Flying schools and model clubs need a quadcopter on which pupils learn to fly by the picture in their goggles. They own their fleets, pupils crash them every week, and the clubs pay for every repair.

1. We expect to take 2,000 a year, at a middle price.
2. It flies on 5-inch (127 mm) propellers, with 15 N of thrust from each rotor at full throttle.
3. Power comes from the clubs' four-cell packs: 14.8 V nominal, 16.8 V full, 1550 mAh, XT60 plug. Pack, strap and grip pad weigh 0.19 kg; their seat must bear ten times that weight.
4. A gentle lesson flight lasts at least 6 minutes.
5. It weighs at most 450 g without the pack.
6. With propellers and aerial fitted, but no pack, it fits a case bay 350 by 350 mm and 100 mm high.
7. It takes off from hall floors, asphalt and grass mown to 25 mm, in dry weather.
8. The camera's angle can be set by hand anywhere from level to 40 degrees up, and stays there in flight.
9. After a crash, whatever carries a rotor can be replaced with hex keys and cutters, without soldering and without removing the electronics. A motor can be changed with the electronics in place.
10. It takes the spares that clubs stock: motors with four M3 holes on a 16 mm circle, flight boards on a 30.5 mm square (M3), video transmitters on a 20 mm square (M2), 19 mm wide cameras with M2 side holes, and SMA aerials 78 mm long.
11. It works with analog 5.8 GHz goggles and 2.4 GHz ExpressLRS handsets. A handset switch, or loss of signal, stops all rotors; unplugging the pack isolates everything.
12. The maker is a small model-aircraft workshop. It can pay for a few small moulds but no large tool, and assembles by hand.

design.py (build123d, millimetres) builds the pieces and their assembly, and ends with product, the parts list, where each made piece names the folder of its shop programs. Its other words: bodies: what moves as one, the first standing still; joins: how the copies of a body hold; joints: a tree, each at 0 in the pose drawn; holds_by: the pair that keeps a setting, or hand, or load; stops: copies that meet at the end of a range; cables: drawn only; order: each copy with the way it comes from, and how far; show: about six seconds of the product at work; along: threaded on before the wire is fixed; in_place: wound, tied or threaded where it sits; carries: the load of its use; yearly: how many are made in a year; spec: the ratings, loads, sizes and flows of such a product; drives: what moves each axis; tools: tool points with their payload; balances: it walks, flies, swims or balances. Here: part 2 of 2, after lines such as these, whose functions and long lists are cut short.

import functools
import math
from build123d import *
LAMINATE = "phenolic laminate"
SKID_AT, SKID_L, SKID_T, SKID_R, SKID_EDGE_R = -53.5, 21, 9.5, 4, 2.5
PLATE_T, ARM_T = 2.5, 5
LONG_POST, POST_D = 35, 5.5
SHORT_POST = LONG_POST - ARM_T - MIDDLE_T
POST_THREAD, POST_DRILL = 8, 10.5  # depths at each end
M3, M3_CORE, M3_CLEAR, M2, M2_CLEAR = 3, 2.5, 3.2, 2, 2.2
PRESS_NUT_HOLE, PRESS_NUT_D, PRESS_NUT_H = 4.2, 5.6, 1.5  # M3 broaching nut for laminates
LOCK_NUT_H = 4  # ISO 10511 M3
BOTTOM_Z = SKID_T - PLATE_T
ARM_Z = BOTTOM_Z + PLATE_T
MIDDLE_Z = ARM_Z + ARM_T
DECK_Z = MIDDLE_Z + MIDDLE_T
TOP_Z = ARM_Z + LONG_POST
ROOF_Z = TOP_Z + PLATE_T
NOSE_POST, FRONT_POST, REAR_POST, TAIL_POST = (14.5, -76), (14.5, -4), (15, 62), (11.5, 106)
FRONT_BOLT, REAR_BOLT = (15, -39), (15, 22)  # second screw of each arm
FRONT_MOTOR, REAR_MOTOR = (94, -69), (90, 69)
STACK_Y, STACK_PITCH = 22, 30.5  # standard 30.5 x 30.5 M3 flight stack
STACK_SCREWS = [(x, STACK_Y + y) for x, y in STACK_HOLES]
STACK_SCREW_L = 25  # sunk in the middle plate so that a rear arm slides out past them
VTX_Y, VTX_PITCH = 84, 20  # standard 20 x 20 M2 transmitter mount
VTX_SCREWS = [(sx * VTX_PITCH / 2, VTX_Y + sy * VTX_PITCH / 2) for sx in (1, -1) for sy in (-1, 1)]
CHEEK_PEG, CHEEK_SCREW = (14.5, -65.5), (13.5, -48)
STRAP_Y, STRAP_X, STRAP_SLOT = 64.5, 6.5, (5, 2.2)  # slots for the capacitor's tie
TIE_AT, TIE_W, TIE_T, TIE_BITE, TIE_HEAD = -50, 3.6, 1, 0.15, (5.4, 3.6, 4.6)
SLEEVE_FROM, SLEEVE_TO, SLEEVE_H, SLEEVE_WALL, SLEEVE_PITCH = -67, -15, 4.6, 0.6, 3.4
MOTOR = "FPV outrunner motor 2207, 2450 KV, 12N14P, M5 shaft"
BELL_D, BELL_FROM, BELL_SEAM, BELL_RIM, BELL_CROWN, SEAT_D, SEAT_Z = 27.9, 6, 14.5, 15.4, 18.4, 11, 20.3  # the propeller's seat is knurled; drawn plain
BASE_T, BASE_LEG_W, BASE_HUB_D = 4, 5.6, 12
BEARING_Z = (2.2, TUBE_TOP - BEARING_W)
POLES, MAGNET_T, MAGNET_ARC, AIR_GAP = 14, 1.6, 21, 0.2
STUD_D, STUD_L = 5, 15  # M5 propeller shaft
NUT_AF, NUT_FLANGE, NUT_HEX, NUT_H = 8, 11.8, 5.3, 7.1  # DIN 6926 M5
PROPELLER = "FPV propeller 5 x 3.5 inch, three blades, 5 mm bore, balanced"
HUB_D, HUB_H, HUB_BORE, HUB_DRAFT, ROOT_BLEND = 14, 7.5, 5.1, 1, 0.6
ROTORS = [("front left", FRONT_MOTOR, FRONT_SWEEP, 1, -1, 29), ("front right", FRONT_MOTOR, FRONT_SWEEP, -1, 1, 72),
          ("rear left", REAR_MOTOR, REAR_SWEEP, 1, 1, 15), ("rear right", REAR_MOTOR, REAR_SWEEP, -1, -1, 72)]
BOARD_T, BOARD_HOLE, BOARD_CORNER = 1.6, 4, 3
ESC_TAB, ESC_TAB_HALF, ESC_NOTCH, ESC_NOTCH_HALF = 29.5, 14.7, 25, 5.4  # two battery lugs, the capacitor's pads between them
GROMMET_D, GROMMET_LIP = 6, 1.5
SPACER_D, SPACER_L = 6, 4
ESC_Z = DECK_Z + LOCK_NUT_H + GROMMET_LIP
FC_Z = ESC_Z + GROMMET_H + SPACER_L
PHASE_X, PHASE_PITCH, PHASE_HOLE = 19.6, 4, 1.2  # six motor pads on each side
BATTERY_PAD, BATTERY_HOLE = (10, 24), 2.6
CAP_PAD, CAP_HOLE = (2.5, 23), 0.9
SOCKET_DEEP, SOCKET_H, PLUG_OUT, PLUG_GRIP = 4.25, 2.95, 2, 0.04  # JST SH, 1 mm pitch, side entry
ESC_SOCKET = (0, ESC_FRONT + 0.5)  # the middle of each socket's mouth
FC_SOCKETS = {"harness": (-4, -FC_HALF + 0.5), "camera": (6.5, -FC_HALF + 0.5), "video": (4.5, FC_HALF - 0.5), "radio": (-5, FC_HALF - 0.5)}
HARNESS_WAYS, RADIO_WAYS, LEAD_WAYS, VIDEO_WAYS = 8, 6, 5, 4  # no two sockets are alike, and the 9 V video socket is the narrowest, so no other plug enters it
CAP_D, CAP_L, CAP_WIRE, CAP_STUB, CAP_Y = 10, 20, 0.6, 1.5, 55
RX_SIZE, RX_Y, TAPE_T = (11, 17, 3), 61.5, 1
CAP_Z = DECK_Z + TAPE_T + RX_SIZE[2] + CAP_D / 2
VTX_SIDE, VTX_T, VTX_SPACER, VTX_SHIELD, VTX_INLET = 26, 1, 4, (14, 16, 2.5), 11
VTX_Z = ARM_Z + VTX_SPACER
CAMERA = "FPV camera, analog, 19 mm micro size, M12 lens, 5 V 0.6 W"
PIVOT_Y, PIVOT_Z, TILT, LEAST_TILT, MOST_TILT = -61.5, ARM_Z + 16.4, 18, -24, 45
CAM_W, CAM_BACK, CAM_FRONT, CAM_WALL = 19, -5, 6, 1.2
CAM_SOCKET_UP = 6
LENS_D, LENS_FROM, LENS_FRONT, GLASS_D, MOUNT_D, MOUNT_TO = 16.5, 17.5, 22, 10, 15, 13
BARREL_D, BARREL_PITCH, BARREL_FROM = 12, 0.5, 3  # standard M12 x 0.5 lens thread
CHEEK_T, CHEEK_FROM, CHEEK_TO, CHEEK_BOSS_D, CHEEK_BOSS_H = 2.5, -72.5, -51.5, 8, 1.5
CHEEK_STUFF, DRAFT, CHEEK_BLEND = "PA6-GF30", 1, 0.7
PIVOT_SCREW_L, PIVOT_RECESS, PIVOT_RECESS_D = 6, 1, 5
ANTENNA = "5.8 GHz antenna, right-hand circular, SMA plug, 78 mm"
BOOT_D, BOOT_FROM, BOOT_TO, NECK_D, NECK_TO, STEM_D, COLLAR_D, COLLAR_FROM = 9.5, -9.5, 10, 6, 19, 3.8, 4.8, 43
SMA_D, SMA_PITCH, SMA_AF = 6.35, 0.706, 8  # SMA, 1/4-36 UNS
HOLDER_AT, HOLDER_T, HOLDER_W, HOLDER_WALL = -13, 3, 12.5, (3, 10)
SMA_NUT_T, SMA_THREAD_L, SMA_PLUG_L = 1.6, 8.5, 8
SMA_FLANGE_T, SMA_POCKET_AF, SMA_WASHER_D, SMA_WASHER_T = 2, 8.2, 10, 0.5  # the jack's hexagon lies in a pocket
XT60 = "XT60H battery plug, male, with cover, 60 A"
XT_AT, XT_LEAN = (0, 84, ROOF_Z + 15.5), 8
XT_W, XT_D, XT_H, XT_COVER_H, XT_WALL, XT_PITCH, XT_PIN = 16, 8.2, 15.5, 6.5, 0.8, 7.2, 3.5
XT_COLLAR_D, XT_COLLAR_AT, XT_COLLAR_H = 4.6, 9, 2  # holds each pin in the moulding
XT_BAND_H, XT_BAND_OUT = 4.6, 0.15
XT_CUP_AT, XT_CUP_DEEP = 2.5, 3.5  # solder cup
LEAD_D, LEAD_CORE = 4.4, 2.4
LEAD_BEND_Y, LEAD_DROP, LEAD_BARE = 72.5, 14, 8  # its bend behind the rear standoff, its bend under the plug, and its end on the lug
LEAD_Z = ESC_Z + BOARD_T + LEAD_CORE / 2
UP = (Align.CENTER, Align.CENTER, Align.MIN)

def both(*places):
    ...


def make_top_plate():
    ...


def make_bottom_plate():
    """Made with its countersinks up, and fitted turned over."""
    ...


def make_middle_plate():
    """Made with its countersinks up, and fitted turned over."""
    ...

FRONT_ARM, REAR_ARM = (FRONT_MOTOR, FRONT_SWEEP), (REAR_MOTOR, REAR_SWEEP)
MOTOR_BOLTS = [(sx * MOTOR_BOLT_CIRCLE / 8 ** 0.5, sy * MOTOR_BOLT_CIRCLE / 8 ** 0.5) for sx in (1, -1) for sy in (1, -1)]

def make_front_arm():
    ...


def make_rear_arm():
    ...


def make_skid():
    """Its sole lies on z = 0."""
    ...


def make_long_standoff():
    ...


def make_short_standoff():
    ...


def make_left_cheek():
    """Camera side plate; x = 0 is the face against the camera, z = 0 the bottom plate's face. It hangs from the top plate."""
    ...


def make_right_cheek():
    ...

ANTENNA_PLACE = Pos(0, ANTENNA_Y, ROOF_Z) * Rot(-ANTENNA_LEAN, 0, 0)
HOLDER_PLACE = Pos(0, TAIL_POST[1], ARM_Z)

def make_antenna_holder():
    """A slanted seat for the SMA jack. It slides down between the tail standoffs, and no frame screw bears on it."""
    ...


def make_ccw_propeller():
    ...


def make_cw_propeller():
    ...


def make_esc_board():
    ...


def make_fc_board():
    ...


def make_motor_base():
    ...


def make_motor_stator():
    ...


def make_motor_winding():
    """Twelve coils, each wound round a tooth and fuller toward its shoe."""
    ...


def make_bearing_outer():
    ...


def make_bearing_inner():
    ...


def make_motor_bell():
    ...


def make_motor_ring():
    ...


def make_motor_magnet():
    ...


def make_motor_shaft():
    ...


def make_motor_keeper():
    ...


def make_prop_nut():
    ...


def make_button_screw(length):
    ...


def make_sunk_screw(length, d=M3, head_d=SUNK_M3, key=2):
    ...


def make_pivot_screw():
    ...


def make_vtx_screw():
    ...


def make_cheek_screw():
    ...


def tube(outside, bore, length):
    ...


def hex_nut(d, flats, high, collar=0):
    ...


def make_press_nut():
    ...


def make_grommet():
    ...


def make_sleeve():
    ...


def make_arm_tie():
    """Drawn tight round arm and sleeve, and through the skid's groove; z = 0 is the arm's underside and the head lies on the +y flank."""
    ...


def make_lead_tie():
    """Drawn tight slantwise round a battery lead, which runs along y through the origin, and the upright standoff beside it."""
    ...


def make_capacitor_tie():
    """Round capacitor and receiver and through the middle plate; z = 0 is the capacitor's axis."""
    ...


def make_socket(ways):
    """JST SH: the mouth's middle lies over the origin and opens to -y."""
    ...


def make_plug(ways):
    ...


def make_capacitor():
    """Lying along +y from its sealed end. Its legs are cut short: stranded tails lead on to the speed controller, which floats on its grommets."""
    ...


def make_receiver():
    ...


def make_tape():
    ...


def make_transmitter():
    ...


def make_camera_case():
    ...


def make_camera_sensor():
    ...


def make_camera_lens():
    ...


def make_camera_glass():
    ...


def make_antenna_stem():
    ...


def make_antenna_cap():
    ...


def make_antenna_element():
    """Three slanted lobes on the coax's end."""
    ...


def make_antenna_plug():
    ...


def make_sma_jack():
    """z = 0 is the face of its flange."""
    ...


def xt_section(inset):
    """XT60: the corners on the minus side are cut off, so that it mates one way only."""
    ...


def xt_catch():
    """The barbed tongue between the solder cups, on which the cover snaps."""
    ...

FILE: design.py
def make_xt_housing():
    pin, catch = make_xt_pin(), xt_catch()
    with BuildPart() as housing:
        with BuildSketch(Plane.XY.offset(XT_COVER_H)):
            add(xt_section(0))
        extrude(amount=XT_H)
        with BuildSketch(Plane.XY.offset(XT_COVER_H)):
            add(xt_section(-XT_BAND_OUT))
        extrude(amount=XT_BAND_H)
        with BuildSketch(Plane.XY.offset(XT_COVER_H + XT_H)):
            add(xt_section(XT_WALL))
        extrude(amount=-8, mode=Mode.SUBTRACT)
        with GridLocations(XT_PITCH, 0, 2, 1):
            add(pin, mode=Mode.SUBTRACT)
        add(catch)
        for side in (1, -1):
            with BuildSketch(Plane.XZ.offset(side * XT_D / 2)):
                with Locations((-1, XT_COVER_H + XT_BAND_H / 2)):
                    Trapezoid(10, 2.6, 65)  # finger grip
            extrude(amount=0.5, both=True, mode=Mode.SUBTRACT)
    return housing.part


def make_xt_cover():
    catch = xt_catch()
    with BuildPart() as cover:
        extrude(xt_section(0.3), XT_COVER_H)
        chamfer(cover.edges().group_by(Axis.Z)[0], 0.5)
        with GridLocations(XT_PITCH, 0, 2, 1):
            Hole(LEAD_D / 2 + 0.2)
        add(catch, mode=Mode.SUBTRACT)
        for side in (1, -1):
            with BuildSketch(Plane.XZ.offset(side * (XT_D / 2 - 0.3))):
                with Locations((-1, XT_COVER_H / 2 + 0.2)):
                    with GridLocations(0, 1.7, 1, 3):
                        SlotOverall(9.5, 1)
            extrude(amount=0.4, both=True, mode=Mode.SUBTRACT)
    return cover.part


def make_xt_pin():
    with BuildPart() as pin:
        with Locations((0, 0, XT_CUP_AT)):
            Cylinder(XT_PIN / 2, XT_COVER_H + XT_H - XT_CUP_AT - 0.3, align=UP)
            Cylinder(LEAD_CORE / 2 + 0.1, XT_CUP_DEEP, align=UP, mode=Mode.SUBTRACT)
        fillet(pin.edges().group_by(Axis.Z)[-1], 1)
        with Locations((0, 0, XT_COLLAR_AT)):
            Cylinder(XT_COLLAR_D / 2, XT_COLLAR_H, align=UP)
        with Locations((0, 0, XT_COVER_H + XT_H)):
            Box(0.4, XT_PIN, 10, mode=Mode.SUBTRACT)
    return pin.part


XT_PLACE = Pos(XT_AT) * Rot(-XT_LEAN, 0, 0)


def battery_lead(side):
    """Soldered flat on its lug of the speed controller; past the rear standoff that it is tied to, and up through the top plate to the plug's cup."""
    start = Vector(side * BATTERY_PAD[0], STACK_Y + ESC_TAB + 0.5, LEAD_Z)
    knee, cup = [XT_PLACE * Pos(side * XT_PITCH / 2, 0, h) for h in (-LEAD_DROP, XT_CUP_AT)]
    with BuildPart() as lead:
        with BuildLine():
            FilletPolyline(start, (start.X, LEAD_BEND_Y, LEAD_Z), knee.position, cup.position, radius=3 * LEAD_D)
        with BuildSketch(Plane(start, z_dir=(0, 1, 0))):
            Circle(LEAD_D / 2)
        sweep()
        with Locations(Plane(start, z_dir=(0, -1, 0))):
            Cylinder(LEAD_CORE / 2, LEAD_BARE, align=UP)
        with Locations(cup):
            Cylinder(LEAD_CORE / 2, XT_CUP_DEEP - 0.2, align=UP)
    return lead.part


# ================================================================ places
def arm_place(motor, sweep, side, z):
    """On the motor's axis at height z, with x outward along the arm."""
    return Pos(side * motor[0], motor[1], z) * Rot(0, 0, sweep if side > 0 else 180 - sweep)


def rearward(motor, sweep, side, along, z):
    """On the arm, with +y toward the tail."""
    return arm_place(motor, sweep, side, z) * Pos(along, 0) * Rot(0, 0, 0 if side > 0 else 180)


MOTORS = [arm_place(motor, sweep, side, MIDDLE_Z) for _, motor, sweep, side, _, _ in ROTORS]
PROPS = [Pos(side * motor[0], motor[1], MIDDLE_Z + SEAT_Z) * Rot(0, 0, turn) for _, motor, _, side, _, turn in ROTORS]
FLIP = Rot(180, 0, 0)
CAMERA_PLACE = Pos(0, PIVOT_Y, PIVOT_Z) * Rot(90 - TILT, 0, 0)
PIVOTS = [Pos(side * (CAM_W / 2 + CHEEK_T + CHEEK_BOSS_H - PIVOT_RECESS), PIVOT_Y, PIVOT_Z) * Rot(0, side * 90, 0) for side in (1, -1)]
HARNESS_ENDS = [Pos(ESC_SOCKET[0], STACK_Y + ESC_SOCKET[1], ESC_Z + BOARD_T), Pos(FC_SOCKETS["harness"][0], STACK_Y + FC_SOCKETS["harness"][1], FC_Z + BOARD_T)]
LEAD_PLACE, RADIO_PLACE, VIDEO_PLACE = [Pos(x, STACK_Y + y, FC_Z + BOARD_T) * Rot(0, 0, 180 * (y > 0)) for x, y in (FC_SOCKETS[name] for name in ("camera", "radio", "video"))]

if __name__ == "__main__":
    front_arm, rear_arm, skid, sleeve, arm_tie = make_front_arm(), make_rear_arm(), make_skid(), make_sleeve(), make_arm_tie()
    long_post, short_post, press_nut, grommet = make_long_standoff(), make_short_standoff(), make_press_nut(), make_grommet()
    base, stator, winding, outer, inner = make_motor_base(), make_motor_stator(), make_motor_winding(), make_bearing_outer(), make_bearing_inner()
    bell, ring, magnet, shaft, keeper, prop_nut = make_motor_bell(), make_motor_ring(), make_motor_magnet(), make_motor_shaft(), make_motor_keeper(), make_prop_nut()
    ccw, cw, pin, cheek_screw, vtx_screw = make_ccw_propeller(), make_cw_propeller(), make_xt_pin(), make_cheek_screw(), make_vtx_screw()
    stack_spacer, vtx_spacer, lead_tie = tube(SPACER_D, M3_CLEAR, SPACER_L), hex_nut(M2, 4, VTX_SPACER), make_lead_tie()
    stack_nut, vtx_nut, pivot_screw, stack_screw = hex_nut(M3, 5.5, 2.4, LOCK_NUT_H - 2.4), hex_nut(M2, 4, 1.6), make_pivot_screw(), make_sunk_screw(STACK_SCREW_L)
    harness_socket, harness_plug = make_socket(HARNESS_WAYS), make_plug(HARNESS_WAYS)
    assembly = Compound(children=[
        Pos(0, 0, ARM_Z) * Rot(0, 180, 0) * make_bottom_plate(),  # Bottom plate-1
        Pos(0, 0, DECK_Z) * Rot(0, 180, 0) * make_middle_plate(),  # Middle plate-1
        Pos(0, 0, TOP_Z) * make_top_plate(),  # Top plate-1
        arm_place(*FRONT_ARM, 1, ARM_Z) * front_arm,  # Front arm-1
        arm_place(*FRONT_ARM, -1, MIDDLE_Z) * FLIP * front_arm,  # Front arm-2
        arm_place(*REAR_ARM, 1, ARM_Z) * rear_arm,  # Rear arm-1
        arm_place(*REAR_ARM, -1, MIDDLE_Z) * FLIP * rear_arm,  # Rear arm-2
        *[Pos(x, y, ARM_Z) * long_post for x, y in both(NOSE_POST, TAIL_POST)],  # Long standoff
        *[Pos(x, y, DECK_Z) * short_post for x, y in both(FRONT_POST, REAR_POST)],  # Short standoff
        *[Pos(x, y, DECK_Z) * press_nut for x, y in both(FRONT_BOLT, REAR_BOLT)],  # Press nut
        *[Pos(x, y, BOTTOM_Z) * FLIP * make_sunk_screw(12) for x, y in both(FRONT_BOLT, REAR_BOLT)],  # Arm screw
        *[Pos(x, y, BOTTOM_Z) * FLIP * make_sunk_screw(16) for x, y in both(FRONT_POST, REAR_POST)],  # Long screw
        *[Pos(x, y, BOTTOM_Z) * FLIP * make_sunk_screw(8) for x, y in both(NOSE_POST, TAIL_POST)],  # Post screw
        *[Pos(x, y, ROOF_Z) * make_button_screw(8) for x, y in both(NOSE_POST, FRONT_POST, REAR_POST, TAIL_POST)],  # Plate screw
        *[place * Pos(x, y, -ARM_T) * FLIP * make_button_screw(8) for place in MOTORS for x, y in MOTOR_BOLTS],  # Motor screw
        *[place * base for place in MOTORS],  # Motor base
        *[place * stator for place in MOTORS],  # Motor stator
        *[place * winding for place in MOTORS],  # Motor winding
        *[place * Pos(0, 0, z) * outer for place in MOTORS for z in BEARING_Z],  # Bearing outer ring
        *[place * Pos(0, 0, z) * inner for place in MOTORS for z in BEARING_Z],  # Bearing inner ring
        *[place * bell for place in MOTORS],  # Motor bell
        *[place * ring for place in MOTORS],  # Motor flux ring
        *[place * Rot(0, 0, k * 360 / POLES - MAGNET_ARC / 2) * magnet for place in MOTORS for k in range(POLES)],  # Motor magnet
        *[place * shaft for place in MOTORS],  # Motor shaft
        *[place * keeper for place in MOTORS],  # Motor shaft screw
        *[place * ccw for place, rotor in zip(PROPS, ROTORS) if rotor[4] > 0],  # Propeller CCW
        *[place * cw for place, rotor in zip(PROPS, ROTORS) if rotor[4] < 0],  # Propeller CW
        *[place * Pos(0, 0, HUB_H) * prop_nut for place in PROPS],  # Propeller nut
        *[place * sleeve for place in MOTORS],  # Lead sleeve
        *[place * Pos(SKID_AT, 0, -ARM_T - SKID_T) * skid for place in MOTORS],  # Skid
        *[rearward(*rotor[1:4], TIE_AT, ARM_Z) * arm_tie for rotor in ROTORS],  # Arm tie
        *[Pos(x, y, MIDDLE_Z) * FLIP * stack_screw for x, y in STACK_SCREWS],  # Stack screw
        *[Pos(x, y, z) * grommet for z in (ESC_Z, FC_Z) for x, y in STACK_SCREWS],  # Grommet
        *[Pos(x, y, ESC_Z + BOARD_T + GROMMET_LIP) * stack_spacer for x, y in STACK_SCREWS],  # Stack spacer
        *[Pos(x, y, z) * stack_nut for z in (DECK_Z, FC_Z + BOARD_T + GROMMET_LIP) for x, y in STACK_SCREWS],  # Stack nut
        Pos(0, STACK_Y, ESC_Z) * make_esc_board(),  # Speed controller-1
        Pos(0, STACK_Y, FC_Z) * make_fc_board(),  # Flight controller-1
        *[place * harness_socket for place in HARNESS_ENDS],  # Harness socket
        *[place * harness_plug for place in HARNESS_ENDS],  # Harness plug
        LEAD_PLACE * make_socket(LEAD_WAYS),  # Lead socket-1
        LEAD_PLACE * make_plug(LEAD_WAYS),  # Lead plug-1
        RADIO_PLACE * make_socket(RADIO_WAYS),  # Radio socket-1
        RADIO_PLACE * make_plug(RADIO_WAYS),  # Radio plug-1
        VIDEO_PLACE * make_socket(VIDEO_WAYS),  # Video socket-1
        VIDEO_PLACE * make_plug(VIDEO_WAYS),  # Video plug-1
        Pos(0, CAP_Y, CAP_Z) * make_capacitor(),  # Capacitor-1
        Pos(0, STRAP_Y, CAP_Z) * make_capacitor_tie(),  # Capacitor tie-1
        Pos(0, RX_Y, DECK_Z) * make_tape(),  # Receiver tape-1
        Pos(0, RX_Y, DECK_Z + TAPE_T) * make_receiver(),  # Receiver-1
        Pos(0, VTX_Y, VTX_Z) * make_transmitter(),  # Video transmitter-1
        *[Pos(x, y, ARM_Z) * vtx_spacer for x, y in VTX_SCREWS],  # Transmitter spacer
        *[Pos(x, y, BOTTOM_Z) * FLIP * vtx_screw for x, y in VTX_SCREWS],  # Transmitter screw
        *[Pos(x, y, VTX_Z + VTX_T) * vtx_nut for x, y in VTX_SCREWS],  # Transmitter nut
        Location() * battery_lead(-1),  # Plus lead-1
        Location() * battery_lead(1),  # Minus lead-1
        *[Pos(side * BATTERY_PAD[0], REAR_POST[1], LEAD_Z) * Rot(0, 0, 90 - 90 * side) * lead_tie for side in (-1, 1)],  # Lead tie
        XT_PLACE * make_xt_housing(),  # Battery plug-1
        XT_PLACE * make_xt_cover(),  # Battery plug cover-1
        *[XT_PLACE * Pos(side * XT_PITCH / 2, 0) * pin for side in (-1, 1)],  # Battery plug pin
        Pos(CAM_W / 2, 0, ARM_Z) * make_left_cheek(),  # Left cheek-1
        Pos(-CAM_W / 2, 0, ARM_Z) * make_right_cheek(),  # Right cheek-1
        *[Pos(x, y, ROOF_Z) * cheek_screw for x, y in both(CHEEK_SCREW)],  # Cheek screw
        *[place * pivot_screw for place in PIVOTS],  # Pivot screw
        CAMERA_PLACE * make_camera_case(),  # Camera case-1
        CAMERA_PLACE * make_camera_sensor(),  # Camera sensor board-1
        CAMERA_PLACE * make_camera_lens(),  # Camera lens-1
        CAMERA_PLACE * make_camera_glass(),  # Camera glass-1
        HOLDER_PLACE * make_antenna_holder(),  # Antenna holder-1
        ANTENNA_PLACE * Pos(0, 0, HOLDER_AT - HOLDER_T) * make_sma_jack(),  # Antenna jack-1
        ANTENNA_PLACE * Pos(0, 0, HOLDER_AT) * tube(SMA_WASHER_D, SMA_D + 0.2, SMA_WASHER_T),  # Jack washer-1
        ANTENNA_PLACE * Pos(0, 0, HOLDER_AT + SMA_WASHER_T) * hex_nut(SMA_D, SMA_AF, SMA_NUT_T),  # Jack nut-1
        ANTENNA_PLACE * make_antenna_plug(),  # Antenna plug-1
        ANTENNA_PLACE * make_antenna_stem(),  # Antenna stem-1
        ANTENNA_PLACE * make_antenna_element(),  # Antenna element-1
        ANTENNA_PLACE * make_antenna_cap(),  # Antenna cap-1
    ])


def thread(male, d, pitch, start, end):
    return {"male": male, "d": d, "pitch": pitch, "from": list(start), "to": list(end)}


def made(folder, material, finish, **more):
    return {"folder": folder, "material": material, "finish": finish, **more}


def bought(name, material, finish, grams, **more):
    return {"bought": name, "material": material, "finish": finish, "grams": grams, **more}


def post_threads(length):
    return [thread(False, M3, 0.5, (0, 0, 0), (0, 0, POST_THREAD)), thread(False, M3, 0.5, (0, 0, length), (0, 0, length - POST_THREAD))]


CARBON, BLACK, SMOKE, SCREW = "#2b2b2d plastic", "#1c1c1e plastic", "#88888c translucent plastic", "blackened steel"
PIECES = {
    "Bottom plate": made("bottom_plate", LAMINATE, CARBON),
    "Middle plate": made("middle_plate", LAMINATE, CARBON),
    "Top plate": made("top_plate", LAMINATE, CARBON),
    "Front arm": made("front_arm", LAMINATE, CARBON),
    "Rear arm": made("rear_arm", LAMINATE, CARBON),
    "Long standoff": made("long_standoff", "aluminium 6061-T6", "black anodised", threads=post_threads(LONG_POST)),
    "Short standoff": made("short_standoff", "aluminium 6061-T6", "black anodised", threads=post_threads(SHORT_POST)),
    "Left cheek": made("left_cheek", CHEEK_STUFF, BLACK),
    "Right cheek": made("right_cheek", CHEEK_STUFF, BLACK),
    "Antenna holder": made("antenna_holder", "PA12", BLACK),
    "Skid": made("skid", "rubber EPDM", "black rubber"),
    "Speed controller": made("speed_controller", "FR4", "#e08a1e plastic"),
    "Flight controller": made("flight_controller", "FR4", "#e08a1e plastic"),
    "Motor base": bought(MOTOR, "aluminium 7075", "black anodised", 3.2, threads=[thread(False, M3, 0.5, (x, y, 0), (x, y, BASE_T)) for x, y in MOTOR_BOLTS]),
    "Motor stator": bought(MOTOR, "silicon steel", "#3c4a3c paint", 8.5),
    "Motor winding": bought(MOTOR, "enamelled copper", "#e0702c paint", 6),
    "Bearing outer ring": bought(MOTOR, "bearing steel", "steel", 0.7),
    "Bearing inner ring": bought(MOTOR, "bearing steel", "steel", 0.3),
    "Motor bell": bought(MOTOR, "aluminium 7075", "black anodised", 2.8),
    "Motor flux ring": bought(MOTOR, "steel", "#222224 paint", 5.5),
    "Motor magnet": bought(MOTOR, "neodymium N52H", "nickel", 0.35),
    "Motor shaft": bought(MOTOR, "titanium alloy", "stainless steel", 2.2, threads=[thread(True, STUD_D, 0.8, (0, 0, SEAT_Z + STUD_L), (0, 0, SEAT_Z + 5))]),
    "Motor shaft screw": bought(MOTOR, "steel", "steel", 0.3),
    "Propeller CCW": bought(f"{PROPELLER}, anticlockwise", "PC", SMOKE, 4),
    "Propeller CW": bought(f"{PROPELLER}, clockwise", "PC", SMOKE, 4),
    "Propeller nut": bought("flanged nylon-insert lock nut M5, DIN 6926", "steel", SCREW, 2.2, threads=[thread(False, STUD_D, 0.8, (0, 0, 0), (0, 0, NUT_H))]),
    "Press nut": bought("broaching press nut M3 with knurled shank, for laminates, KF2-M3", "steel", SCREW, 0.3, threads=[thread(False, M3, 0.5, (0, 0, -PRESS_NUT_H), (0, 0, PRESS_NUT_H))]),
    "Arm screw": {"bought": "ISO10642 M3x12", "finish": SCREW},
    "Long screw": {"bought": "ISO10642 M3x16", "finish": SCREW},
    "Post screw": {"bought": "ISO10642 M3x8", "finish": SCREW},
    "Plate screw": {"bought": "ISO7380 M3x8", "finish": SCREW},
    "Motor screw": {"bought": "ISO7380 M3x8", "finish": SCREW},
    "Stack screw": {"bought": "ISO10642 M3x25"},
    "Stack nut": {"bought": "ISO10511 M3"},
    "Cheek screw": {"bought": "TAPPING 2.2x9.5", "finish": SCREW},
    "Pivot screw": bought("socket cap screw M2 x 6 with a nylon thread lock patch, DIN 267-28", "steel", SCREW, 0.3, threads=[thread(True, M2, 0.4, (0, 0, 0), (0, 0, -PIVOT_SCREW_L))]),
    "Transmitter screw": {"bought": "ISO10642 M2x10", "finish": SCREW},
    "Transmitter nut": {"bought": "ISO4032 M2"},
    "Stack spacer": bought("round spacer M3 x 4, bore 3.2, outside 6, nylon", "PA6", "#b8b8b8 plastic", 0.09),
    "Transmitter spacer": bought("hexagon spacer M2 x 4, tapped through, 4 across flats, nylon", "PA6", BLACK, 0.05, threads=[thread(False, M2, 0.4, (0, 0, 0), (0, 0, VTX_SPACER))]),
    "Grommet": bought("flight stack damping grommet M3, for a 4 mm hole", "silicone", "#c98a50 rubber", 0.1),
    "Lead sleeve": bought("flat heat-shrink sleeve 12 mm", "polyolefin rubber", "#242426 rubber", 1),
    "Arm tie": bought("cable tie 3.6 x 100, black nylon", "pa66", BLACK, 0.3, flexible=True),
    "Capacitor tie": bought("cable tie 2.5 x 100, black nylon", "pa66", BLACK, 0.2, flexible=True),
    "Lead tie": bought("cable tie 2.5 x 100, black nylon", "pa66", BLACK, 0.2, flexible=True),
    "Harness socket": bought("JST SH socket SM08B-SRSS-TB, 8 ways", "pa66", "#e8e4d8 plastic", 0.2),
    "Harness plug": bought("JST SH plug SHR-08V-S, 8 ways", "pa66", "white plastic", 0.1),
    "Lead socket": bought("JST SH socket SM05B-SRSS-TB, 5 ways", "pa66", "#e8e4d8 plastic", 0.12),
    "Lead plug": bought("JST SH plug SHR-05V-S, 5 ways", "pa66", "white plastic", 0.06),
    "Radio socket": bought("JST SH socket SM06B-SRSS-TB, 6 ways", "pa66", "#e8e4d8 plastic", 0.15),
    "Radio plug": bought("JST SH plug SHR-06V-S, 6 ways", "pa66", "white plastic", 0.07),
    "Video socket": bought("JST SH socket SM04B-SRSS-TB, 4 ways", "pa66", "#e8e4d8 plastic", 0.1),
    "Video plug": bought("JST SH plug SHR-04V-S, 4 ways", "pa66", "white plastic", 0.05),
    "Capacitor": bought("electrolytic capacitor 680 uF 35 V, low ESR, 10 x 20", "aluminium", "#1e2430 plastic", 2.6),
    "Receiver": bought("ExpressLRS 2.4 GHz receiver, sleeved, 5 V 0.3 W", "FR4", BLACK, 1.2),
    "Receiver tape": bought("double-sided foam tape 1 mm", "foam", "grey foam", 0.05),
    "Video transmitter": bought("5.8 GHz analog video transmitter, 25 to 400 mW, 20 x 20 mount, 9 V 2 W", "FR4", "#303236 plastic", 5.5),
    "Plus lead": bought("silicone wire 12 AWG, red", "copper in silicone", "#d8262c rubber", 3.2),
    "Minus lead": bought("silicone wire 12 AWG, black", "copper in silicone", "black rubber", 3.2),
    "Battery plug": bought(XT60, "pa66", "#f2b824 plastic", 1.5),
    "Battery plug cover": bought(XT60, "pa66", "#4a4c50 plastic", 0.5),
    "Battery plug pin": bought(XT60, "brass", "gold", 1.1),
    "Camera case": bought(CAMERA, "ABS", BLACK, 3, threads=[thread(False, BARREL_D, BARREL_PITCH, (0, 0, MOUNT_TO), (0, 0, 1)),
                                                            *[thread(False, M2, 0.4, (side * CAM_W / 2, 0, 0), (side * BARREL_D / 2, 0, 0)) for side in (1, -1)]]),
    "Camera sensor board": bought(CAMERA, "FR4", "green plastic", 1),
    "Camera lens": bought(CAMERA, "aluminium", "#2e2e30 paint", 3.2, threads=[thread(True, BARREL_D, BARREL_PITCH, (0, 0, BARREL_FROM), (0, 0, MOUNT_TO))]),
    "Camera glass": bought(CAMERA, "glass", "#0e2a24 translucent plastic", 0.5),
    "Antenna jack": bought("SMA bulkhead jack on a U.FL pigtail", "brass", "gold", 3, threads=[thread(True, SMA_D, SMA_PITCH, (0, 0, HOLDER_T + SMA_THREAD_L), (0, 0, 0))]),
    "Jack washer": bought("SMA lock washer 1/4, toothed", "phosphor bronze", "gold", 0.15),  # drawn without its teeth
    "Jack nut": bought("SMA panel nut 1/4-36", "brass", "gold", 0.3, threads=[thread(False, SMA_D, SMA_PITCH, (0, 0, 0), (0, 0, SMA_NUT_T))]),
    "Antenna plug": bought(ANTENNA, "brass", "gold", 2, threads=[thread(False, SMA_D, SMA_PITCH, (0, 0, BOOT_FROM), (0, 0, HOLDER_AT + SMA_THREAD_L))]),
    "Antenna stem": bought(ANTENNA, "coax in plastic", "#262628 plastic", 3.5),
    "Antenna element": bought(ANTENNA, "copper", "copper", 0.8),
    "Antenna cap": bought(ANTENNA, "PC", "#2c2c2e plastic", 1.5),
}


def copies(name, *numbers):
    return [f"{name}-{n}" for n in numbers]


def series(name, first, last):
    return copies(name, *range(first, last + 1))


def stator_of(n):
    return [f"Motor base-{n}", f"Motor stator-{n}", f"Motor winding-{n}", *copies("Bearing outer ring", 2 * n - 1, 2 * n)]


def rotor_of(n):
    return [f"Motor bell-{n}", f"Motor flux ring-{n}", f"Motor shaft-{n}", f"Motor shaft screw-{n}", *copies("Bearing inner ring", 2 * n - 1, 2 * n),
            *series("Motor magnet", POLES * (n - 1) + 1, POLES * n)]


def wire(d, finish, corners):
    """A wire through corners, each bent to a radius of 3.1 diameters."""
    points = [Vector(p) for p in corners]
    ways = [(b - a).normalized() for a, b in zip(points, points[1:])]
    through = [(points[0], ways[0])]
    for p, before, after in zip(points[1:], ways, ways[1:]):
        reach = max(3.1 * d * math.tan(math.radians(before.get_angle(after)) / 2), d / 2)
        through += [(p - before * reach, before), (p + after * reach, after)]
    through.append((points[-1], ways[-1]))
    return {"d": d, "finish": finish, "through": [["frame", list(p), list(way)] for p, way in through]}


def spot(place, x, y, z):
    return (place * Pos(x, y, z)).position

def phase_wire(n, k):
    """Lead k (0 is the foremost) of motor n: from the winding, through the sleeve, and from outside on to the top of its pad, where an iron reaches it with the stack in place."""
    _, motor, _, side, _, _ = ROTORS[n]
    across, height, on_pad = side * (k - 1), SLEEVE_H / 2 - 0.3, ESC_Z + BOARD_T + PHASE_WIRE / 2
    way = [spot(MOTORS[n], *p) for p in ((-8.5, 2 * across, 3.8), (SLEEVE_TO + 2.5, 2.8 * across, height), (SLEEVE_FROM - 2.6, 2.8 * across, height))]
    if motor == FRONT_MOTOR:  # a slack loop behind the camera, then out behind the front standoff and along the stack's side
        pad_y, level, lane = STACK_Y - (2.5 - k) * PHASE_PITCH, on_pad + 0.3 + 1.9 * k, PHASE_X + 4.4
        inside = [*FRONT_LOOPS[k], (8.5, FRONT_POST[1] + 3, level), (lane, FRONT_POST[1] + 5.5, level), (lane, pad_y - 2, level - 0.7 * k)]
    else:  # up in a bow beside the speed controller's edge
        pad_y = STACK_Y + (0.5 + k) * PHASE_PITCH
        inside = [(PHASE_X + 6 - 0.4 * k, pad_y + 6.2 - 0.8 * k, ESC_Z - 1.5), (PHASE_X + 3 + 0.2 * k, pad_y + 2.3, on_pad + 0.3 + 0.1 * k)]
    return wire(PHASE_WIRE, PHASE_COLOURS[motor][k], way + [(side * x, y, z) for x, y, z in [*inside, (PHASE_X - 0.3, pad_y, on_pad)]])


def capacitor_tail(side):
    """Stranded wire with a bow in it, so that the can on the frame doesn't pull at the floating board."""
    x, pad_y = side * CAP_PAD[0], STACK_Y + CAP_PAD[1] - 0.5
    return wire(TAIL_WIRE, RED if side < 0 else DARK, [(x, pad_y, ESC_Z + BOARD_T + TAIL_WIRE / 2), (x, pad_y + 4.5, CAP_Z + 1.7), (x, CAP_Y - CAP_STUB, CAP_Z), (x, CAP_Y, CAP_Z)])


def camera_lead():
    """One free loop, slack through the camera's whole tilt."""
    socket, back = spot(CAMERA_PLACE, 0, CAM_SOCKET_UP, CAM_BACK - 2), -CAMERA_PLACE.z_axis.direction
    return {"d": 2.6, "finish": RED, "through": [["camera", list(socket), list(back)], ["frame", [18, -20, CAMERA_END.Z - 1], [0, 1, 0.4]], ["frame", list(CAMERA_END), BEHIND]]}


def menu_wire():
    """The thin wire by which the flight controller works the camera's menu. It hangs in a loop beside the lead."""
    socket, back = spot(CAMERA_PLACE, -2.2, CAM_SOCKET_UP, CAM_BACK - 2), -CAMERA_PLACE.z_axis.direction
    loop = wire(1.4, ORANGE, [(0, -36, 21), (12, -25, 19), (19.5, -14, 19), (19, -13.5, 31), (10.5, -9, 31.5), CAMERA_END + Vector(2.2, 0, 0)])
    return {**loop, "through": [["camera", list(socket), list(back)], *loop["through"][1:]]}


def harness_wire(k):
    low, high = [spot(place, k - 3.5, -PLUG_OUT, SOCKET_H / 2) for place in HARNESS_ENDS]
    return wire(0.8, HARNESS_COLOURS[k], [low, low + Vector(0, -5, 0), high + Vector(0, -5, 0), high])


RED, ORANGE, YELLOW, WHITE, DARK = "#d8262c plastic", "#f07020 plastic", "#e8c020 plastic", "#eeeeee plastic", "black rubber"
PHASE_WIRE, PHASE_COLOURS = 1.8, {FRONT_MOTOR: (DARK, YELLOW, WHITE), REAR_MOTOR: (DARK, DARK, DARK)}  # 20 AWG silicone wire
FRONT_LOOPS = [[(7.5, -39, 25.5), (4, -20, 26)], [(11.5, -35.5, 25.5), (6, -20, 28.5)], [(20.5, -37, 20), (18.5, -19, 27), (5, -19, 32)]]
TAIL_WIRE = 1.6
HARNESS_COLOURS = (DARK, RED, YELLOW, ORANGE, WHITE, WHITE, WHITE, WHITE)
CAMERA_END, RADIO_END, VIDEO_END = [spot(place, 0, -PLUG_OUT, SOCKET_H / 2) for place in (LEAD_PLACE, RADIO_PLACE, VIDEO_PLACE)]
RX_END, RX_Z = RX_Y + RX_SIZE[1] / 2, DECK_Z + TAPE_T + RX_SIZE[2] / 2
PROP_COPIES = ["Propeller CW-1", "Propeller CCW-1", "Propeller CCW-2", "Propeller CW-2"]
CAMERA_COPIES = ["Camera case-1", "Camera sensor board-1", "Camera lens-1", "Camera glass-1"]
ANTENNA_COPIES = ["Antenna plug-1", "Antenna stem-1", "Antenna element-1", "Antenna cap-1"]
FC_SOCKET_COPIES = ["Harness socket-2", "Lead socket-1", "Radio socket-1", "Video socket-1"]
ARM_COPIES = ["Front arm-1", "Front arm-2", "Rear arm-1", "Rear arm-2"]
ABOVE, BELOW, AHEAD, BEHIND = [0, 0, 1], [0, 0, -1], [0, -1, 0], [0, 1, 0]
ANTENNA_WAY, XT_WAY = ANTENNA_PLACE.z_axis.direction, XT_PLACE.z_axis.direction
KV, RATED_AMPS, PEAK_AMPS, TOP_RPM, THRUST = 2450, 25, 45, 28000, 15
# The 4S 1550 mAh pack, its strap and its 20 x 70 x 2.5 grip pad are the pilot's; the pad lies between the screw heads and lifts the pack off them
PACK_Y = -21  # here the pack balances the craft between the rotors
TORQUE_PER_AMP = 60 / (2 * math.pi * KV)


def put(names, way, travel):
    return {"put": names, "from": list(way), "travel": travel}


def spin(turns, **more):
    return {**{f"{name} rotor": 360 * turns * hand for name, _, _, _, hand, _ in ROTORS}, **more}


product = {
    "name": "FPV training quadcopter",
    "yearly": 2000,
    "pieces": PIECES,
    "bodies": {"frame": ["Bottom plate-1"], "camera": CAMERA_COPIES + series("Pivot screw", 1, 2),
               **{f"{rotor[0]} propeller": rotor_of(n) + [PROP_COPIES[n - 1], f"Propeller nut-{n}"] for n, rotor in enumerate(ROTORS, 1)}},
    "joins": [*[[nut, "Middle plate-1", "press"] for nut in series("Press nut", 1, 4)],
              *[[f"Skid-{n}", arm, "glue"] for n, arm in enumerate(ARM_COPIES, 1)],  # self-adhesive
              *[[f"Arm tie-{n}", arm, "tie"] for n, arm in enumerate(ARM_COPIES, 1)],
              *[[f"Arm tie-{n}", f"Lead sleeve-{n}", "tie"] for n in range(1, 5)],
              *[[name, "Speed controller-1", "solder"] for name in ("Harness socket-1", "Plus lead-1", "Minus lead-1")],
              *[[name, "Flight controller-1", "solder"] for name in FC_SOCKET_COPIES],
              *[[f"Harness plug-{n}", f"Harness socket-{n}", "press"] for n in (1, 2)],  # the plugs hold by friction ribs
              *[[f"{kind} plug-1", f"{kind} socket-1", "press"] for kind in ("Lead", "Radio", "Video")],
              *[["Lead tie-1", name, "tie"] for name in ("Plus lead-1", "Short standoff-4")], *[["Lead tie-2", name, "tie"] for name in ("Minus lead-1", "Short standoff-3")],
              *[["Antenna holder-1", post, "press"] for post in series("Long standoff", 3, 4)],
              ["Plus lead-1", "Battery plug pin-1", "solder"], ["Minus lead-1", "Battery plug pin-2", "solder"], ["Battery plug-1", "Battery plug cover-1", "snap"],
              ["Receiver tape-1", "Middle plate-1", "glue"], ["Receiver-1", "Receiver tape-1", "glue"],
              ["Capacitor tie-1", "Capacitor-1", "tie"]],
    "joints": [*[{"name": f"{name} rotor", "type": "hinge", "on": "frame", "moves": f"{name} propeller", "at": [side * motor[0], motor[1], MIDDLE_Z], "axis": ABOVE}
                 for name, motor, _, side, _, _ in ROTORS],
               {"name": "camera tilt", "type": "hinge", "on": "frame", "moves": "camera", "at": [0, PIVOT_Y, PIVOT_Z], "axis": [-1, 0, 0],
                "range": [LEAST_TILT - TILT, MOST_TILT - TILT], "holds_by": ["Left cheek-1", "Camera case-1"]}],  # both cheeks grip alike
    "stops": [{"joint": "camera tilt", "at": LEAST_TILT - TILT, "between": ["Camera lens-1", "Bottom plate-1"]},
              {"joint": "camera tilt", "at": MOST_TILT - TILT, "between": ["Camera lens-1", "Top plate-1"]}],
    "drives": [{"joint": f"{rotor[0]} rotor", "by": [f"Motor stator-{n}", f"Motor flux ring-{n}"], "rated": round(RATED_AMPS * TORQUE_PER_AMP, 3),
                "peak": round(PEAK_AMPS * TORQUE_PER_AMP, 3), "speed": 6 * TOP_RPM, "brake": False} for n, rotor in enumerate(ROTORS, 1)],
    "tools": [{"on": "Top plate-1", "at": [0, PACK_Y, ROOF_Z], "payload_kg": 0.19}],
    "balances": True,
    # Rails:
    #   battery, 14.8 V (16.8 full), 12 A in a hover, 60 A at rated torque, 180 A in bursts, which the flight controller eases back to 60 A after 2 s: XT60, two 12 AWG leads, two shunts and the speed controller's planes.
    #   The 680 uF capacitor and an 18 V suppressor take its spikes. Each lead is tied to a rear standoff, which takes a pull on the plug.
    #   10 V, 25 mA: regulator on the speed controller, for the gate drivers. 3.3 V, 30 mA: another, for its four processors and the current amplifier.
    #   5 V, 0.4 A and 9 V, 0.25 A: two 2 A step-down converters on the flight controller, which draws 0.35 A through the harness's 1 A contacts.
    #   4.7 V, 0.25 A: through a diode from the 5 V or another from USB, for the receiver and the flight controller's 3.3 V regulator. A suppressor array guards the USB lines.
    # Loads:
    #   each motor, 45 A peak: its own processor, gate driver and six 1.1 mOhm transistors; three 20 AWG leads.
    #   It brakes electrically and has no encoder: its processor reads the back voltage, and reports the speed on the motor signal.
    #   harness, 8 ways: ground, battery, current signal, a spare, four motor signals.
    #   camera, 5 V: three-core red lead and a menu wire from the front 5-way socket. Video transmitter, 9 V: four-core lead from the 4-way socket; coax to the antenna's jack.
    #   receiver, 4.7 V: four-core lead from the rear 6-way socket; its aerial curls round a tail standoff.
    # Stop: the handset's disarm switch, or loss of signal, stops all four drivers; pulling the XT60 isolates everything.
    # Such craft have no fuse and no guards: the flight controller watches the pack's voltage and current, and the keyed plug keeps the poles right.
    "cables": [*[phase_wire(n, k) for n in range(4) for k in range(3)],
               *[harness_wire(k) for k in range(8)],
               camera_lead(), menu_wire(),
               capacitor_tail(-1), capacitor_tail(1),
               wire(2, RED, [VIDEO_END, VIDEO_END + Vector(0, 2.5, 0), (3, 55, VIDEO_END.Z), (3, VTX_Y - 3, VIDEO_END.Z), (VTX_INLET, VTX_Y, VIDEO_END.Z - 8),
                              (VTX_INLET, VTX_Y, VTX_Z + VTX_T + SOCKET_DEEP)]),
               wire(2, ORANGE, [RADIO_END, RADIO_END + Vector(0, 2.5, 0), (-3, 55, RADIO_END.Z), (-3, RX_END + 10, RADIO_END.Z), (-3, RX_END + 10, RX_Z), (-3, RX_END, RX_Z)]),
               wire(2.4, RED, [(3, RX_END, RX_Z), (3, RX_END + 6.5, RX_Z), (17.5, 80, 24), (17.5, TAIL_POST[1] + 7.5, 18.5), (4, TAIL_POST[1] + 7.5, 18.5)]),
               wire(1.2, "black rubber", [spot(ANTENNA_PLACE, 0, 0, HOLDER_AT - HOLDER_T - 11), spot(ANTENNA_PLACE, 0, 0, HOLDER_AT - HOLDER_T - 23),
                                          (0, VTX_Y + VTX_INLET, VTX_Z + 7.5), (0, VTX_Y + VTX_INLET, VTX_Z + VTX_T + 2)])],
    # The bottom plate lies flat on its pallet with all its screws standing: the pallet keeps the flush heads in, and each arm is located on two of them.
    "order": [{"put": ["Bottom plate-1"]},
              put([name for kind in ("Arm screw", "Long screw", "Post screw", "Transmitter screw") for name in series(kind, 1, 4)], BELOW, 25),
              put(series("Long standoff", 1, 4), ABOVE, 15), put(series("Transmitter spacer", 1, 4), ABOVE, 15),
              put(ARM_COPIES[:2], ABOVE, 40), put(ARM_COPIES[2:], ABOVE, 40),
              {"group": "deck", "steps": [{"put": ["Middle plate-1"]}, put(series("Press nut", 1, 4), ABOVE, 10), put(series("Stack screw", 1, 4), BELOW, 30),
                                          put(series("Stack nut", 1, 4), ABOVE, 30)]},
              put(["@deck"], ABOVE, 40), put(series("Short standoff", 1, 4), ABOVE, 30),
              *[step for n in range(1, 5) for step in (put(stator_of(n) + rotor_of(n), ABOVE, 30), put(series("Motor screw", 4 * n - 3, 4 * n), BELOW, 15))],
              put(series("Lead sleeve", 1, 4), ABOVE, 20), put(series("Skid", 1, 4), BELOW, 10),
              put(["Video transmitter-1"], ABOVE, 40), put(series("Transmitter nut", 1, 4), ABOVE, 40),
              put(["Receiver tape-1"], ABOVE, 40), put(["Receiver-1"], ABOVE, 40), put(["Capacitor-1"], ABOVE, 40), {"put": ["Capacitor tie-1"], "in_place": "tied"},
              # The cover is threaded on the loose leads first. It waits 30 mm down them while they are soldered into the open cups, and is then snapped home.
              {"group": "battery lead", "steps": [{"put": ["Plus lead-1", "Minus lead-1"]}, {"put": ["Battery plug cover-1"], "along": "Plus lead-1"},
                                                  put(["Battery plug-1", *series("Battery plug pin", 1, 2)], XT_WAY, 10)]},
              {"group": "power stage", "steps": [{"put": ["Speed controller-1"]}, put(["Harness socket-1"], ABOVE, 10), put(series("Grommet", 1, 4), ABOVE, 10),
                                                 put(["@battery lead"], ABOVE, 25)]},
              put(["@power stage"], ABOVE, 40), {"put": series("Lead tie", 1, 2), "in_place": "tied"}, put(["Harness plug-1"], AHEAD, 10), put(series("Stack spacer", 1, 4), ABOVE, 25),
              {"group": "controller", "steps": [{"put": ["Flight controller-1"]}, put(FC_SOCKET_COPIES, ABOVE, 10), put(series("Grommet", 5, 8), ABOVE, 10),
                                                put(["Harness plug-2", "Lead plug-1"], AHEAD, 10), put(["Radio plug-1", "Video plug-1"], BEHIND, 10)]},
              put(["@controller"], ABOVE, 30), put(series("Stack nut", 5, 8), ABOVE, 20),
              {"group": "nose", "steps": [{"put": CAMERA_COPIES}, put(["Left cheek-1"], [1, 0, 0], 10), put(["Right cheek-1"], [-1, 0, 0], 10),
                                          put(["Pivot screw-1"], [1, 0, 0], 10), put(["Pivot screw-2"], [-1, 0, 0], 10)]},
              put(["@nose"], ABOVE, 45),
              {"group": "tail", "steps": [{"put": ["Antenna holder-1"]}, put(["Antenna jack-1"], -ANTENNA_WAY, 15), put(["Jack washer-1"], ANTENNA_WAY, 15), put(["Jack nut-1"], ANTENNA_WAY, 15)]},
              put(["@tail"], ABOVE, 40), put(["Top plate-1"], ABOVE, 50), put(series("Plate screw", 1, 8), ABOVE, 15), put(series("Cheek screw", 1, 2), ABOVE, 15),
              put(ANTENNA_COPIES, ANTENNA_WAY, 25),
              {"put": series("Arm tie", 1, 4), "in_place": "tied"},
              put(PROP_COPIES, ABOVE, 25), put(series("Propeller nut", 1, 4), ABOVE, 15)],
    "show": [{"move": {"camera tilt": -TILT}, "seconds": 0.6}, {"move": {"camera tilt": MOST_TILT - TILT}, "seconds": 0.9}, {"move": {"camera tilt": 0}, "seconds": 0.5},
             {"move": spin(1), "seconds": 1.2, "steady": True}, {"move": spin(8), "seconds": 3, "steady": True}],
    "carries": [{"on": ["Top plate-1"], "newtons": 19}],  # the pack, at ten times its weight
    "spec": {"grams": 447,
             "volts": 16.8,
             "loads": [{"on": f"Motor base-{n}", "newtons": THRUST, "way": ABOVE} for n in range(1, 5)]},
}
